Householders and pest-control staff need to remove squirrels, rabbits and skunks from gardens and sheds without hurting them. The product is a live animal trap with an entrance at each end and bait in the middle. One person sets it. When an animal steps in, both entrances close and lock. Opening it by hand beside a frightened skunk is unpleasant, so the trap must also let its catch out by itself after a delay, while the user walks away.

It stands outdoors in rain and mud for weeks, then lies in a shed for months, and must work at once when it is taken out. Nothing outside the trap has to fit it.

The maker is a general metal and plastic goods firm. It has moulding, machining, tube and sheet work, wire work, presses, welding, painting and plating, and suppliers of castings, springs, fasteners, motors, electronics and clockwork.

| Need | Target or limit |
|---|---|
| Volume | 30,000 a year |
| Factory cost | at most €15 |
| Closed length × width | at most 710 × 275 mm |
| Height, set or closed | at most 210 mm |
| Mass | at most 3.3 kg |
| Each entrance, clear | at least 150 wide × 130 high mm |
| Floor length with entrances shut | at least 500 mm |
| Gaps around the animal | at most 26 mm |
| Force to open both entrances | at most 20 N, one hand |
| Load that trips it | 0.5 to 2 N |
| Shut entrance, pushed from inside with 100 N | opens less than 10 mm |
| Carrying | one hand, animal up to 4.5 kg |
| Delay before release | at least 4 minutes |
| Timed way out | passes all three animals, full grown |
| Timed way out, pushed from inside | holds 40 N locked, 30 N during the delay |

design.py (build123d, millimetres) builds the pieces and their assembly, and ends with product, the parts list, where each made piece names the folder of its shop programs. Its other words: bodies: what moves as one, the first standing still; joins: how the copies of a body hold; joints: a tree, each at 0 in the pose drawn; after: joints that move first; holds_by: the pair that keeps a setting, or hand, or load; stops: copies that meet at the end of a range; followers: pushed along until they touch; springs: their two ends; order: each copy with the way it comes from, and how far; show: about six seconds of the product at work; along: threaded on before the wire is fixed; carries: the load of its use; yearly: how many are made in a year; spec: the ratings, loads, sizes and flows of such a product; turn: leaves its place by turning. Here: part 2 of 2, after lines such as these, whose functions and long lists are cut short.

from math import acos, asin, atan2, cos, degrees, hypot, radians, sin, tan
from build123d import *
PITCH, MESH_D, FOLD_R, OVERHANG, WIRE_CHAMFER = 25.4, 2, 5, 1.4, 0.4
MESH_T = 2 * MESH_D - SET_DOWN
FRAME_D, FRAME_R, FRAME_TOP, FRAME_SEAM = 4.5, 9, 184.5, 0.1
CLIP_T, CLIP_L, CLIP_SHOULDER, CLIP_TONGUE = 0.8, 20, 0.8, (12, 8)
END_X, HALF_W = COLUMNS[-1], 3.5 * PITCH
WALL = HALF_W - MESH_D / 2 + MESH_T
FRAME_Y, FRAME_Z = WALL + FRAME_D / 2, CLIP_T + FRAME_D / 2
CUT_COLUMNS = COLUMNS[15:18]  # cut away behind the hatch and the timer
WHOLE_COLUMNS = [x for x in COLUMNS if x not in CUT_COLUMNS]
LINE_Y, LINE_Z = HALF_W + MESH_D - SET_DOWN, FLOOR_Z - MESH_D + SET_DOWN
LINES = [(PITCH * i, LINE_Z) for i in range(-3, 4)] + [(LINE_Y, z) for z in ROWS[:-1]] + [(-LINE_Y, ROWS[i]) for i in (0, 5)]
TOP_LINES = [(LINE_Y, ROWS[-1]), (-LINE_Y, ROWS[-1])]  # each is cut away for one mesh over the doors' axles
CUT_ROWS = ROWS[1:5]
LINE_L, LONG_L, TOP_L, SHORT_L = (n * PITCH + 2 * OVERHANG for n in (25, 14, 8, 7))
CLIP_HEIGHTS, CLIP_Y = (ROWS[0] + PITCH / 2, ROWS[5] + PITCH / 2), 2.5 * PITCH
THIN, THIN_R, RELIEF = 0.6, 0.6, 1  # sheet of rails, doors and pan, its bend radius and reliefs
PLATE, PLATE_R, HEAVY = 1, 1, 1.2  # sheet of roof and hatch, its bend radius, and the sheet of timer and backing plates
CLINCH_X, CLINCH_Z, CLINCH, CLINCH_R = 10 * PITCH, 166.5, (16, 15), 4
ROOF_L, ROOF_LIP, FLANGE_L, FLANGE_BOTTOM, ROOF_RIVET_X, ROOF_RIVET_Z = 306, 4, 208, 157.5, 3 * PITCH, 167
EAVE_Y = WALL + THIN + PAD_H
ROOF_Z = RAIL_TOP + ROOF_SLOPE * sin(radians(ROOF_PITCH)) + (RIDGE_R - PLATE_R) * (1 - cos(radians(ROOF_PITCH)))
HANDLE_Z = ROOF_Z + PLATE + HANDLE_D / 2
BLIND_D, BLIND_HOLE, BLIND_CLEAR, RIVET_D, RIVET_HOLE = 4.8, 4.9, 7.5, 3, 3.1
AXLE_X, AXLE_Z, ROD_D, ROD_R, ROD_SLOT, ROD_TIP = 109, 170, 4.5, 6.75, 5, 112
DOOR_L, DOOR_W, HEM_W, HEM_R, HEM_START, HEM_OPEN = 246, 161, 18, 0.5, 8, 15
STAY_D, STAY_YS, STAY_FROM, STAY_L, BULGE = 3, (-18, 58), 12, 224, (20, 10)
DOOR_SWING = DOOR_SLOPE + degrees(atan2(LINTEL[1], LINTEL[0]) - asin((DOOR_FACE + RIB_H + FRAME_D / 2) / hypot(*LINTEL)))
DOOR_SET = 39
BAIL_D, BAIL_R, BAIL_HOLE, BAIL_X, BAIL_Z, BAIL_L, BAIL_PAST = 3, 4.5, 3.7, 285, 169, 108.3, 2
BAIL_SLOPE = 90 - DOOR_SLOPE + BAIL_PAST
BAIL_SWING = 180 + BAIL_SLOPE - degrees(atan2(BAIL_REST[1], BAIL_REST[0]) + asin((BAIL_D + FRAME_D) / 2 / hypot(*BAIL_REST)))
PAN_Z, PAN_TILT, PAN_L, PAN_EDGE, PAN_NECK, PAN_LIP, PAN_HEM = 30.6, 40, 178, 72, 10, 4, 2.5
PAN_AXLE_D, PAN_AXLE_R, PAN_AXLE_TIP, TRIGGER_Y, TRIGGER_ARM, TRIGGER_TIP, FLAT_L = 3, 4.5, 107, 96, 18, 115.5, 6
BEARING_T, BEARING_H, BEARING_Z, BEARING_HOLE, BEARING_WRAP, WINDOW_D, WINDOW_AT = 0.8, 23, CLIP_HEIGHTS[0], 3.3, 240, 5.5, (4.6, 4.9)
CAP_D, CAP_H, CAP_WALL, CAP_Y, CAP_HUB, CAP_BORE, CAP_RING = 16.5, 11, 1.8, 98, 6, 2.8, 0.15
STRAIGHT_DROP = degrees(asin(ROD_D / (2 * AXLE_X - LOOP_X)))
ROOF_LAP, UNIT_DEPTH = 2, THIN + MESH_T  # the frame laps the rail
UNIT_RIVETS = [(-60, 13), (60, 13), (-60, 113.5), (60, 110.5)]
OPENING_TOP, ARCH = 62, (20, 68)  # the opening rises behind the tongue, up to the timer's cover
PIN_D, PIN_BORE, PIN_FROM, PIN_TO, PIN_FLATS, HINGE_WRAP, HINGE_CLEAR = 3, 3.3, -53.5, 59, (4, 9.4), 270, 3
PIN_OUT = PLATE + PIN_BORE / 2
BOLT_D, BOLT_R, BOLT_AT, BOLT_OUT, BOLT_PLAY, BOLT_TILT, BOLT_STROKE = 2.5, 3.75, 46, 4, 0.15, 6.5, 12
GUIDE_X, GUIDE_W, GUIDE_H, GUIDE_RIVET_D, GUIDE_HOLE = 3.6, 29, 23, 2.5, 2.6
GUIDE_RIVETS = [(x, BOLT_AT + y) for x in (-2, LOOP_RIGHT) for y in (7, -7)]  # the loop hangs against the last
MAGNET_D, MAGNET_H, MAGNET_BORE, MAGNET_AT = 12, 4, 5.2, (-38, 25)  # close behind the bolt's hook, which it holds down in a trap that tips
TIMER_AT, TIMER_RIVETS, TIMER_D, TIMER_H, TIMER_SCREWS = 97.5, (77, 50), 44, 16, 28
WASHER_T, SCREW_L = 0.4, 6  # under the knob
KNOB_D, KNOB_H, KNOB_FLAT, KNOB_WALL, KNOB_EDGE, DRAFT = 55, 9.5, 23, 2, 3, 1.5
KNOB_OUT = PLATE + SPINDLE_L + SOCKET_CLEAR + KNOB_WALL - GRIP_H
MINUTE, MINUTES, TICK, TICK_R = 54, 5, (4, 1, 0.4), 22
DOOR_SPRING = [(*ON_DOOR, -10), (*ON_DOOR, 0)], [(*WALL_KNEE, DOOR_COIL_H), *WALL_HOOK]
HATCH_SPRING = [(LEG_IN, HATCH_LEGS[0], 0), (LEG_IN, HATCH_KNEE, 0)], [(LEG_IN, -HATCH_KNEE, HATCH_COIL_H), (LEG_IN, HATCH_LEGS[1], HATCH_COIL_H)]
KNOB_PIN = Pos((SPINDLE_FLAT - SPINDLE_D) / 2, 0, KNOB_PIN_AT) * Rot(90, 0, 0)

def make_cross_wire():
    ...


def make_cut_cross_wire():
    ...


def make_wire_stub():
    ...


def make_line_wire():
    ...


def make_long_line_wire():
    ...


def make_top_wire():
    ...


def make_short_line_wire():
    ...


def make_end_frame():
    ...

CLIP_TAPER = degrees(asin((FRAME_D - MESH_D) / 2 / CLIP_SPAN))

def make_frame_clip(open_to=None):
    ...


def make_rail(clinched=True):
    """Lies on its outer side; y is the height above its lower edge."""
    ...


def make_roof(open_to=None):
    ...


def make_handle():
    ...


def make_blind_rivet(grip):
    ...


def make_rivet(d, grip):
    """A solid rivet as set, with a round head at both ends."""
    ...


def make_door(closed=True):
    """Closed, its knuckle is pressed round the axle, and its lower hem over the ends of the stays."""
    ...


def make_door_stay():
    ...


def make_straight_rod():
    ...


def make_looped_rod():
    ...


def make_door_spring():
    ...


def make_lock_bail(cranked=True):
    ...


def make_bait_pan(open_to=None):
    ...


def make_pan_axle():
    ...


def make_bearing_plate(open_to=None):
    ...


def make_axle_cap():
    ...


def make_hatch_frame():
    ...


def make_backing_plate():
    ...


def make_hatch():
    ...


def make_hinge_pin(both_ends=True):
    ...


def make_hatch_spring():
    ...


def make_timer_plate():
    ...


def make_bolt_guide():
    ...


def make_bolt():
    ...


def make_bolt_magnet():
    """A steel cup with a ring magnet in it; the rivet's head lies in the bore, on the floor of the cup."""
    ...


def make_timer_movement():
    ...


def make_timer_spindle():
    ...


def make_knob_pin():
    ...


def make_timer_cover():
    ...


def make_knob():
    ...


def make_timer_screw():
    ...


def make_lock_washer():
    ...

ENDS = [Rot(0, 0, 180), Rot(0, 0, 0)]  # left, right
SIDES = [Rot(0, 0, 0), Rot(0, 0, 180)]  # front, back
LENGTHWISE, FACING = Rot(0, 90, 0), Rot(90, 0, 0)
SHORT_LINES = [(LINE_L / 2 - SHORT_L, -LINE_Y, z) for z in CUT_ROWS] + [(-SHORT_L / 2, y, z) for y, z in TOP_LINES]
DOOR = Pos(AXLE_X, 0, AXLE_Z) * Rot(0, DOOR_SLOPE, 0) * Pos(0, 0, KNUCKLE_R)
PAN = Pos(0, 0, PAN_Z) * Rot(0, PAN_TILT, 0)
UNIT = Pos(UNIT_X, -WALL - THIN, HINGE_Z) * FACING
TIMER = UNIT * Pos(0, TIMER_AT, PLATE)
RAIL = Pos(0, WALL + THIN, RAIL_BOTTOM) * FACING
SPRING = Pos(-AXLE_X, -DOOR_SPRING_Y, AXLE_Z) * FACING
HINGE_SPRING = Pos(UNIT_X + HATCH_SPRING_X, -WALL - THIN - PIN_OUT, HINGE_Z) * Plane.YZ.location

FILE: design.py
CLIP_SEATS = [Plane((END_X, s * FRAME_Y, z), (0, 0, s), (1, 0, 0)) for s in (-1, 1) for z in CLIP_HEIGHTS]
CLIP_SEATS += [Plane((END_X, y, FRAME_Z), (0, 1, 0), (1, 0, 0)) for y in (-CLIP_Y, CLIP_Y)]
CLIPS = [end * seat.location * Rot(CLIP_TAPER, 0, 0) * Pos(0, 0, -FRAME_D / 2 - CLIP_T) for end in ENDS for seat in CLIP_SEATS]

if __name__ == "__main__":
    cross, cut_cross, stub = make_cross_wire(), make_cut_cross_wire(), make_wire_stub()
    line, long_line, top_line, short_line = make_line_wire(), make_long_line_wire(), make_top_wire(), make_short_line_wire()
    frame, clip, door, stay, spring, bail = make_end_frame(), make_frame_clip(), make_door(), make_door_stay(), make_door_spring(), make_lock_bail()
    rail, bearing, screw, washer = make_rail(), make_bearing_plate(), make_timer_screw(), make_lock_washer()
    blind, roof_rivet = make_blind_rivet(PLATE + HEAVY), make_blind_rivet(PLATE + THIN)
    rail_rivet, timer_rivet, guide_rivet = make_rivet(RIVET_D, 2 * THIN), make_rivet(RIVET_D, HEAVY + PLATE + THIN), make_rivet(GUIDE_RIVET_D, 2 * PLATE)
    assembly = Compound(children=[
        *[Pos(x, 0, 0) * cross for x in WHOLE_COLUMNS],  # Cross wire
        *[Pos(x, 0, 0) * cut_cross for x in CUT_COLUMNS],  # Cut cross wire
        *[Pos(x, 0, 0) * stub for x in CUT_COLUMNS],  # Wire stub
        *[Pos(-LINE_L / 2, y, z) * LENGTHWISE * line for y, z in LINES],  # Line wire
        *[Pos(-LINE_L / 2, -LINE_Y, z) * LENGTHWISE * long_line for z in CUT_ROWS],  # Long line wire
        *[Pos(x, y, z) * LENGTHWISE * top_line for x in (-LINE_L / 2, LINE_L / 2 - TOP_L) for y, z in TOP_LINES],  # Top wire
        *[Pos(at) * LENGTHWISE * short_line for at in SHORT_LINES],  # Short line wire
        *[end * Pos(END_X, 0, 0) * frame for end in ENDS],  # End frame
        *[place * clip for place in CLIPS],  # Frame clip
        *[side * RAIL * rail for side in ENDS],  # Rail
        *[side * Pos(x, -WALL + MESH_T / 2 - THIN, CLINCH_Z) * FACING * rail_rivet for side in SIDES for x in (-CLINCH_X, CLINCH_X)],  # Rail rivet
        Pos(0, 0, ROOF_Z) * make_roof(),  # Roof-1
        Location((0, 0, HANDLE_Z), -90) * make_handle(),  # Handle-1
        *[side * Pos(x, -EAVE_Y - PLATE, ROOF_RIVET_Z) * FACING * roof_rivet for side in SIDES for x in (-ROOF_RIVET_X, ROOF_RIVET_X)],  # Roof rivet
        *[UNIT * Pos(x, y, PLATE) * blind for x, y in UNIT_RIVETS],  # Blind rivet
        *[end * DOOR * door for end in ENDS],  # Door
        *[end * DOOR * Pos(STAY_FROM, y, -STAY_D / 2) * LENGTHWISE * stay for end in ENDS for y in STAY_YS],  # Door stay
        Pos(-AXLE_X, 0, AXLE_Z) * make_looped_rod(),  # Looped rod-1
        Pos(AXLE_X, 0, AXLE_Z) * Rot(0, -STRAIGHT_DROP, 0) * make_straight_rod(),  # Straight rod-1
        *[side * SPRING * spring for side in SIDES],  # Door spring
        *[end * Pos(BAIL_X, 0, BAIL_Z) * Rot(0, 180 - BAIL_SLOPE, 0) * bail for end in ENDS],  # Lock bail

        *[side * Pos(0, HALF_W + MESH_D / 2 + BEARING_T, BEARING_Z) * FACING * bearing for side in ENDS],  # Bearing plate
        PAN * Pos(0, 0, PAN_AXLE_D / 2) * make_bait_pan(),  # Bait pan-1

        PAN * make_pan_axle(),  # Pan axle-1
        Pos(0, -CAP_Y, PAN_Z) * FACING * make_axle_cap(),  # Axle cap-1
        UNIT * make_hatch_frame(),  # Hatch frame-1
        UNIT * Pos(0, 0, -UNIT_DEPTH - HEAVY) * make_backing_plate(),  # Backing plate-1
        UNIT * make_hatch(),  # Hatch-1
        UNIT * Pos(PIN_FROM, 0, PIN_OUT) * LENGTHWISE * make_hinge_pin(),  # Hinge pin-1
        HINGE_SPRING * make_hatch_spring(),  # Hatch spring-1
        UNIT * Pos(GUIDE_X, BOLT_AT, PLATE) * make_bolt_guide(),  # Bolt guide-1
        UNIT * Pos(0, BOLT_AT, BOLT_OUT) * Rot(-BOLT_TILT, 0, 0) * make_bolt(),  # Bolt-1
        UNIT * Pos(*MAGNET_AT, PLATE) * make_bolt_magnet(),  # Bolt magnet-1
        *[UNIT * at * guide_rivet for at in [*[Pos(x, y, 2 * PLATE) for x, y in GUIDE_RIVETS], Pos(*MAGNET_AT, 0) * Rot(180, 0, 0)]],  # Guide rivet
        UNIT * Pos(0, 0, PLATE) * make_timer_plate(),  # Timer plate-1
        TIMER * make_timer_movement(),  # Timer movement-1
        TIMER * make_timer_spindle(),  # Timer spindle-1
        *[TIMER * Pos(x, 0, HEAVY) * washer for x in (-TIMER_SCREWS / 2, TIMER_SCREWS / 2)],  # Lock washer
        *[TIMER * Pos(x, 0, HEAVY + WASHER_T) * screw for x in (-TIMER_SCREWS / 2, TIMER_SCREWS / 2)],  # Timer screw
        TIMER * Pos(0, 0, -PLATE) * Rot(180, 0, 0) * make_timer_cover(),  # Timer cover-1
        *[TIMER * Pos(0, 0, HEAVY) * at * timer_rivet for at in GridLocations(*TIMER_RIVETS, 2, 2)],  # Timer rivet
        TIMER * Pos(0, 0, KNOB_OUT - PLATE) * make_knob(),  # Knob-1
        TIMER * Pos(0, 0, KNOB_OUT - PLATE) * KNOB_PIN * make_knob_pin(),  # Knob pin-1
    ])


def copies(piece, *numbers):
    return [f"{piece}-{n}" for n in numbers]


def every(piece, count):
    return copies(piece, *range(1, count + 1))


def made(material, finish, *pieces, **more):
    return {p: {"folder": p.lower().replace(" ", "_"), "material": material, "finish": finish, **more} for p in pieces}


def put(pieces, way, travel, **more):
    return {"put": [pieces] if isinstance(pieces, str) else pieces, "from": way, "travel": travel, **more}


def door_group(name, door, rod, stays, end, spring):
    """A door is closed and welded on its rod in a jig that sets the lever's angle; they are plated as one, and then the spring goes on."""
    face = Plane(end * DOOR)
    return {"group": name, "steps": [{"put": [rod]}, put(door, face.z_dir, 30), {"put": stays, "path": [face.x_dir * -HEM_W / 2, face.z_dir * -30]}, spring]}


def hinge(name, at, axis, span, **more):
    return {"name": name, "type": "hinge", "on": "cage", "moves": name, "at": at, "axis": axis, "range": span, **more}


def leg_tips(place, legs):
    return [(place * Pos(tip)).position for tip in (legs[0][0], legs[1][-1])]


WIRE, HARD_WIRE, SPRING_WIRE = "mild steel S235", "spring steel", "stainless spring steel 301"
ROD_WIRE = "structural steel S355"
SHEET, DOOR_SHEET, ZINC = "galvanised steel DX51D", "steel DC01", "zinc steel"
TIMER_UNIT = "clockwork timer movement, 5 minutes, 270 degrees between its own stops, 6 mm D-shaft with a 2 mm cross hole"
BLIND_RIVET = {"bought": "blind rivet ISO 15979 4.8 x 6", "material": "steel", "finish": ZINC, "grams": 1.3, "set": True}
LEFT, RIGHT, FRONT, BACK, UP, DOWN = [-1, 0, 0], [1, 0, 0], [0, -1, 0], [0, 1, 0], [0, 0, 1], [0, 0, -1]
CROSS, CUT_CROSS, STUBS = every("Cross wire", len(WHOLE_COLUMNS)), every("Cut cross wire", 3), every("Wire stub", 3)
LINE, LONG, TOP, SHORT = every("Line wire", len(LINES)), every("Long line wire", 4), every("Top wire", 4), every("Short line wire", 6)
CROSSINGS = [(CROSS, LINE), (CUT_CROSS, LINE[:-1]), (STUBS, LINE[-1:]), (CROSS[:15], LONG), (CROSS[15:], SHORT[:4]),
             (CROSS[:9], TOP[:2]), (CROSS[9:15], SHORT[4:]), (CROSS[15:], TOP[2:]),
             (CUT_CROSS[:2], SHORT[4:5]), (STUBS[:2], SHORT[5:]), (CUT_CROSS[2:], TOP[2:3]), (STUBS[2:], TOP[3:])]
LOCKS_UP = {"left lock": BAIL_SWING, "right lock": BAIL_SWING}
BAIL_LAID, BOLT_LIFT, BOLT_SWING, HATCH_SWING = 54, 90 - BOLT_TILT, 150, 104
BOLT_AXIS = (UNIT * Pos(0, BOLT_AT, BOLT_OUT)).position
DOOR_TIPS = [leg_tips(side * SPRING, DOOR_SPRING) for side in SIDES]
HATCH_TIPS = leg_tips(HINGE_SPRING, HATCH_SPRING)

product = {
    "name": "Two-door live animal cage trap with timed release hatch",
    "yearly": 30000,
    "pieces": {
        **made(WIRE, ZINC, "Line wire", "Long line wire", "Top wire", "Short line wire", "End frame", "Door stay", "Pan axle"),
        **made(ROD_WIRE, ZINC, "Looped rod", "Straight rod"),
        **made(WIRE, ZINC, "Cross wire", "Cut cross wire", "Wire stub", "Hinge pin", set=True),
        **made(HARD_WIRE, ZINC, "Handle", "Bolt"),
        **made(HARD_WIRE, ZINC, "Lock bail", flexible=True, set=True),
        **made(SHEET, ZINC, "Hatch frame", "Backing plate", "Hatch", "Bolt guide", "Timer plate", "Timer cover"),
        **made(SHEET, ZINC, "Frame clip", "Rail", "Roof", "Bait pan", "Bearing plate", set=True),
        **made(DOOR_SHEET, ZINC, "Door", set=True),
        **made(SPRING_WIRE, "stainless steel", "Door spring", "Hatch spring", flexible=True),
        **made("ASA", "black plastic", "Knob"),
        **made("TPE", "black plastic", "Axle cap"),
        "Blind rivet": BLIND_RIVET,
        "Roof rivet": BLIND_RIVET,
        "Rail rivet": {"bought": "RIVET 3x1.2"},
        "Timer rivet": {"bought": "RIVET 3x2.8"},
        "Guide rivet": {"bought": "RIVET 2.5x2"},
        "Timer screw": {"bought": "ISO7045 M3x6"},
        "Lock washer": {"bought": "serrated lock washer DIN 6798 A 3.2", "material": "spring steel", "finish": ZINC, "grams": 0.05},
        "Knob pin": {"bought": "spring pin ISO 8752 2 x 10", "material": "stainless steel", "finish": "stainless steel", "grams": 0.15},
        "Bolt magnet": {"bought": "neodymium pot magnet 12 x 4, counterbored for a 2.5 mm rivet, pulls a 2.5 mm steel wire with at least 1 N",
                        "material": "steel", "finish": ZINC, "grams": 2.9},
        "Timer movement": {"bought": TIMER_UNIT, "material": "steel", "finish": ZINC, "grams": 55,
                           "threads": [{"male": False, "d": 3, "pitch": 0.5, "from": [x, 0, 0], "to": [x, 0, -6]} for x in (-TIMER_SCREWS / 2, TIMER_SCREWS / 2)]},
        "Timer spindle": {"bought": TIMER_UNIT, "material": "steel", "finish": ZINC, "grams": 6},
    },
    "bodies": {
        "cage": [],
        "left door": ["Door-1", "Looped rod-1", *copies("Door stay", 1, 2)],
        "right door": ["Door-2", "Straight rod-1", *copies("Door stay", 3, 4)],
        "left lock": ["Lock bail-1"],
        "right lock": ["Lock bail-2"],
        "pan": ["Bait pan-1", "Pan axle-1", "Axle cap-1"],
        "handle": ["Handle-1"],
        "hatch": ["Hatch-1", "Bolt guide-1", "Bolt magnet-1", *every("Guide rivet", 5)],
        "bolt": ["Bolt-1"],
        "knob": ["Knob-1", "Knob pin-1", "Timer spindle-1"],
    },
    "joins": [  # all welds are resistance welds
        *[[a, b, "weld"] for across, along in CROSSINGS for a in across for b in along],
        # each clip also shuts in the end wire of the mesh, and the rails are clinched under its top wires
        *[[clip, f"End frame-{i // 6 + 1}", "crimp"] for i, clip in enumerate(every("Frame clip", 12))],
        *[[plate, wire, "crimp"] for plate in every("Bearing plate", 2) for wire in CROSS[12:14]],
        ["Door-1", "Looped rod-1", "weld"], ["Door-2", "Straight rod-1", "weld"],
        *[[f"Door-{i // 2 + 1}", stay, "weld"] for i, stay in enumerate(every("Door stay", 4))],
        ["Bait pan-1", "Pan axle-1", "crimp"], ["Axle cap-1", "Pan axle-1", "press"], ["Knob pin-1", "Timer spindle-1", "press"],
    ],
    "joints": [
        hinge("left lock", [-BAIL_X, 0, BAIL_Z], FRONT, [0, BAIL_SWING], holds_by="hand"),
        hinge("right lock", [BAIL_X, 0, BAIL_Z], BACK, [0, BAIL_SWING], holds_by="hand"),
        hinge("left door", [-AXLE_X, 0, AXLE_Z], BACK, [0, DOOR_SWING], after=LOCKS_UP),
        hinge("right door", [AXLE_X, 0, AXLE_Z], FRONT, [0, DOOR_SWING], after=LOCKS_UP),
        # when the trap is set, the finger of the level pan holds the toe of the looped rod, and so both doors, at DOOR_SET
        hinge("pan", [0, 0, PAN_Z], FRONT, [0, 2 * PAN_TILT], holds_by="load"),
        hinge("handle", [0, 0, HANDLE_Z], LEFT, [0, 180], holds_by="hand"),
        # the movement doesn't hold a setting: its escapement lets the wound knob run back to 0
        hinge("knob", TIMER.position, BACK, [0, MINUTES * MINUTE], holds_by=["Timer spindle-1", "Timer movement-1"]),
        hinge("hatch", HINGE_SPRING.position, RIGHT, [0, HATCH_SWING], after={"bolt.slide": BOLT_STROKE}),  # and with the knob at 0
        {"name": "bolt", "type": "turn-slide", "on": "hatch", "moves": "bolt", "at": BOLT_AXIS, "axis": LEFT,
         "range": {"slide": [0, BOLT_STROKE], "turn": [0, BOLT_SWING]}, "after": {"bolt.turn": BOLT_LIFT}, "holds_by": "hand"},
    ],
    "followers": [{"joint": "right door", "between": ["Straight rod-1", "Looped rod-1"], "toward": -1}],
    "stops": [
        {"joint": "left lock", "at": 0, "between": ["Lock bail-1", "Door-1"]},
        {"joint": "right lock", "at": 0, "between": ["Lock bail-2", "Door-2"]},
        {"joint": "left door", "at": 0, "between": ["Door-1", CROSS[1]]},
        {"joint": "left door", "at": DOOR_SWING, "between": ["Door-1", "End frame-1"]},
        {"joint": "pan", "at": 0, "between": ["Bait pan-1", LINE[3]]},
        {"joint": "hatch", "at": 0, "between": ["Hatch-1", "Timer plate-1"]},
    ],
    "springs": [
        *[{"copy": f"Door spring-{i + 1}", "from": ["cage", DOOR_TIPS[i][1]], "to": [door, DOOR_TIPS[i][0]]} for i, door in enumerate(("left door", "right door"))],
        {"copy": "Hatch spring-1", "from": ["cage", HATCH_TIPS[1]], "to": ["hatch", HATCH_TIPS[0]]},
    ],
    "carries": [{"on": LINE[2:5], "newtons": 50}],
    "spec": {
        "size": [641, 247, 188], "grams": 2900, "use": "outdoor, wet",
        "loads": [
            {"on": "Door-2", "newtons": 100, "way": Plane(DOOR).z_dir, "at": (DOOR * Pos(0.7 * DOOR_L, 0, 0)).position},
            {"on": "Hatch-1", "newtons": 50, "way": FRONT},
            {"on": "Knob-1", "newtons": 40, "way": FRONT, "at": (TIMER * Pos(0, KNOB_D / 2 - 1, KNOB_OUT - PLATE)).position},  # the tongue's push, with the bolt drawn
            {"on": "Handle-1", "newtons": 80, "way": UP},
        ],
    },
    "order": [
        {"put": CROSS + CUT_CROSS},  # the cross wires straddle a grooved jig, which turns each of its three faces to a row of electrodes
        put(LINE[:7], DOWN, 10), put(LINE[7:13] + TOP[::2] + SHORT[4:5], BACK, 10),
        put(LINE[13:] + LONG + TOP[1::2] + SHORT[:4] + SHORT[5:], FRONT, 10), put(STUBS, BACK, 10),
        put("End frame-1", LEFT, 20), put("End frame-2", RIGHT, 20),
        *[{"put": [f"Frame clip-{i + 1}"], "path": [Plane(c).z_dir * -12, Plane(c).y_dir * -30]} for i, c in enumerate(CLIPS)],
        {"group": "trigger", "steps": [{"put": ["Pan axle-1"]}, {"put": ["Bearing plate-2"], "along": "Pan axle-1"}]},
        put("@trigger", BACK, 220), put("Bearing plate-1", FRONT, 30), {"put": ["Bait pan-1"], "path": [Plane(PAN).z_dir * 7, [0, 0, 190]]},
        put(every("Rail", 2), UP, 25), put(copies("Rail rivet", 1, 2), FRONT, 20), put(copies("Rail rivet", 3, 4), BACK, 20),
        {"group": "release", "steps": [
            {"put": ["Timer plate-1"]}, put(["Timer movement-1", "Timer spindle-1"], BACK, 30),
            put(every("Lock washer", 2), FRONT, 20), put(every("Timer screw", 2), FRONT, 20),
            {"put": ["Bolt-1"], "turn": {"at": BOLT_AXIS, "axis": LEFT, "angle": BOLT_LIFT}, "path": [[-BOLT_STROKE, 0, 0], [0, -30, 0]]},
            put("Bolt guide-1", Vector(FRONT).rotate(Axis.X, BOLT_LIFT), 45, turn={"at": BOLT_AXIS, "axis": RIGHT, "angle": BOLT_LIFT}),
            put("Bolt magnet-1", BACK, 40),  # it clings to the bolt's hook until the hatch is behind it
            put("Hatch-1", BACK, 40, turn={"at": (UNIT * Pos(0, OPENING_TOP - 1.5, 2 * PLATE)).position, "axis": RIGHT, "angle": 90}),
            put(every("Guide rivet", 4), FRONT, 20), put("Guide rivet-5", BACK, 20),
            put("Hatch frame-1", BACK, 30), put("Timer cover-1", BACK, 30), put(every("Timer rivet", 4), FRONT, 20),
            put("Hatch spring-1", FRONT, 20), put("Hinge pin-1", LEFT, 130),
            put("Knob-1", FRONT, 30), put("Knob pin-1", DOWN, 30)]},
        {"put": ["Backing plate-1"], "path": [[0, 8, 0], [0, 0, 180]]}, put("@release", FRONT, 40), put(every("Blind rivet", 4), FRONT, 20),
        door_group("left door", "Door-1", "Looped rod-1", copies("Door stay", 1, 2), ENDS[0], put("Door spring-1", FRONT, 45)),
        door_group("right door", "Door-2", "Straight rod-1", copies("Door stay", 3, 4), ENDS[1], {"put": ["Door spring-2"], "along": "Straight rod-1"}),
        put("@right door", UP, 200), put("@left door", UP, 200),
        # a bail's ends are still straight: one goes through its rail, the other is sprung in by 22 mm, and then both are cranked
        *[put(f"Lock bail-{i + 1}", Plane(end * DOOR).x_dir * -1, 60) for i, end in enumerate(ENDS)],
        {"group": "roof", "steps": [{"put": ["Roof-1"]}, {"put": ["Handle-1"], "path": [[0, -8, 0], [0, 0, 20]]}]},
        put("@roof", UP, 30), put(copies("Roof rivet", 1, 2), FRONT, 20), put(copies("Roof rivet", 3, 4), BACK, 20),
        put("Axle cap-1", FRONT, 20),
    ],
    "show": [
        {"move": LOCKS_UP, "seconds": 0.6},
        {"move": {"left door": DOOR_SWING}, "seconds": 0.6},
        {"move": {"pan": PAN_TILT}, "seconds": 0.3},
        {"move": {"left door": DOOR_SET}, "seconds": 0.3},
        {"move": {"left lock": BAIL_LAID, "right lock": BAIL_LAID}, "seconds": 0.5},
        {"move": {"pan": 0}, "seconds": 0.3},
        {"move": {"left door": 0}, "seconds": 0.3},
        {"move": {"left lock": 0, "right lock": 0}, "seconds": 0.2},
        {"move": {"knob": MINUTES * MINUTE}, "seconds": 0.6},
        {"move": {"bolt.turn": BOLT_LIFT}, "seconds": 0.3},
        {"move": {"bolt.slide": BOLT_STROKE}, "seconds": 0.3},
        {"move": {"bolt.turn": 0}, "seconds": 0.2},
        {"move": {"knob": 0}, "seconds": 1, "steady": True},
        {"move": {"hatch": HATCH_SWING}, "seconds": 0.5},
    ],
}
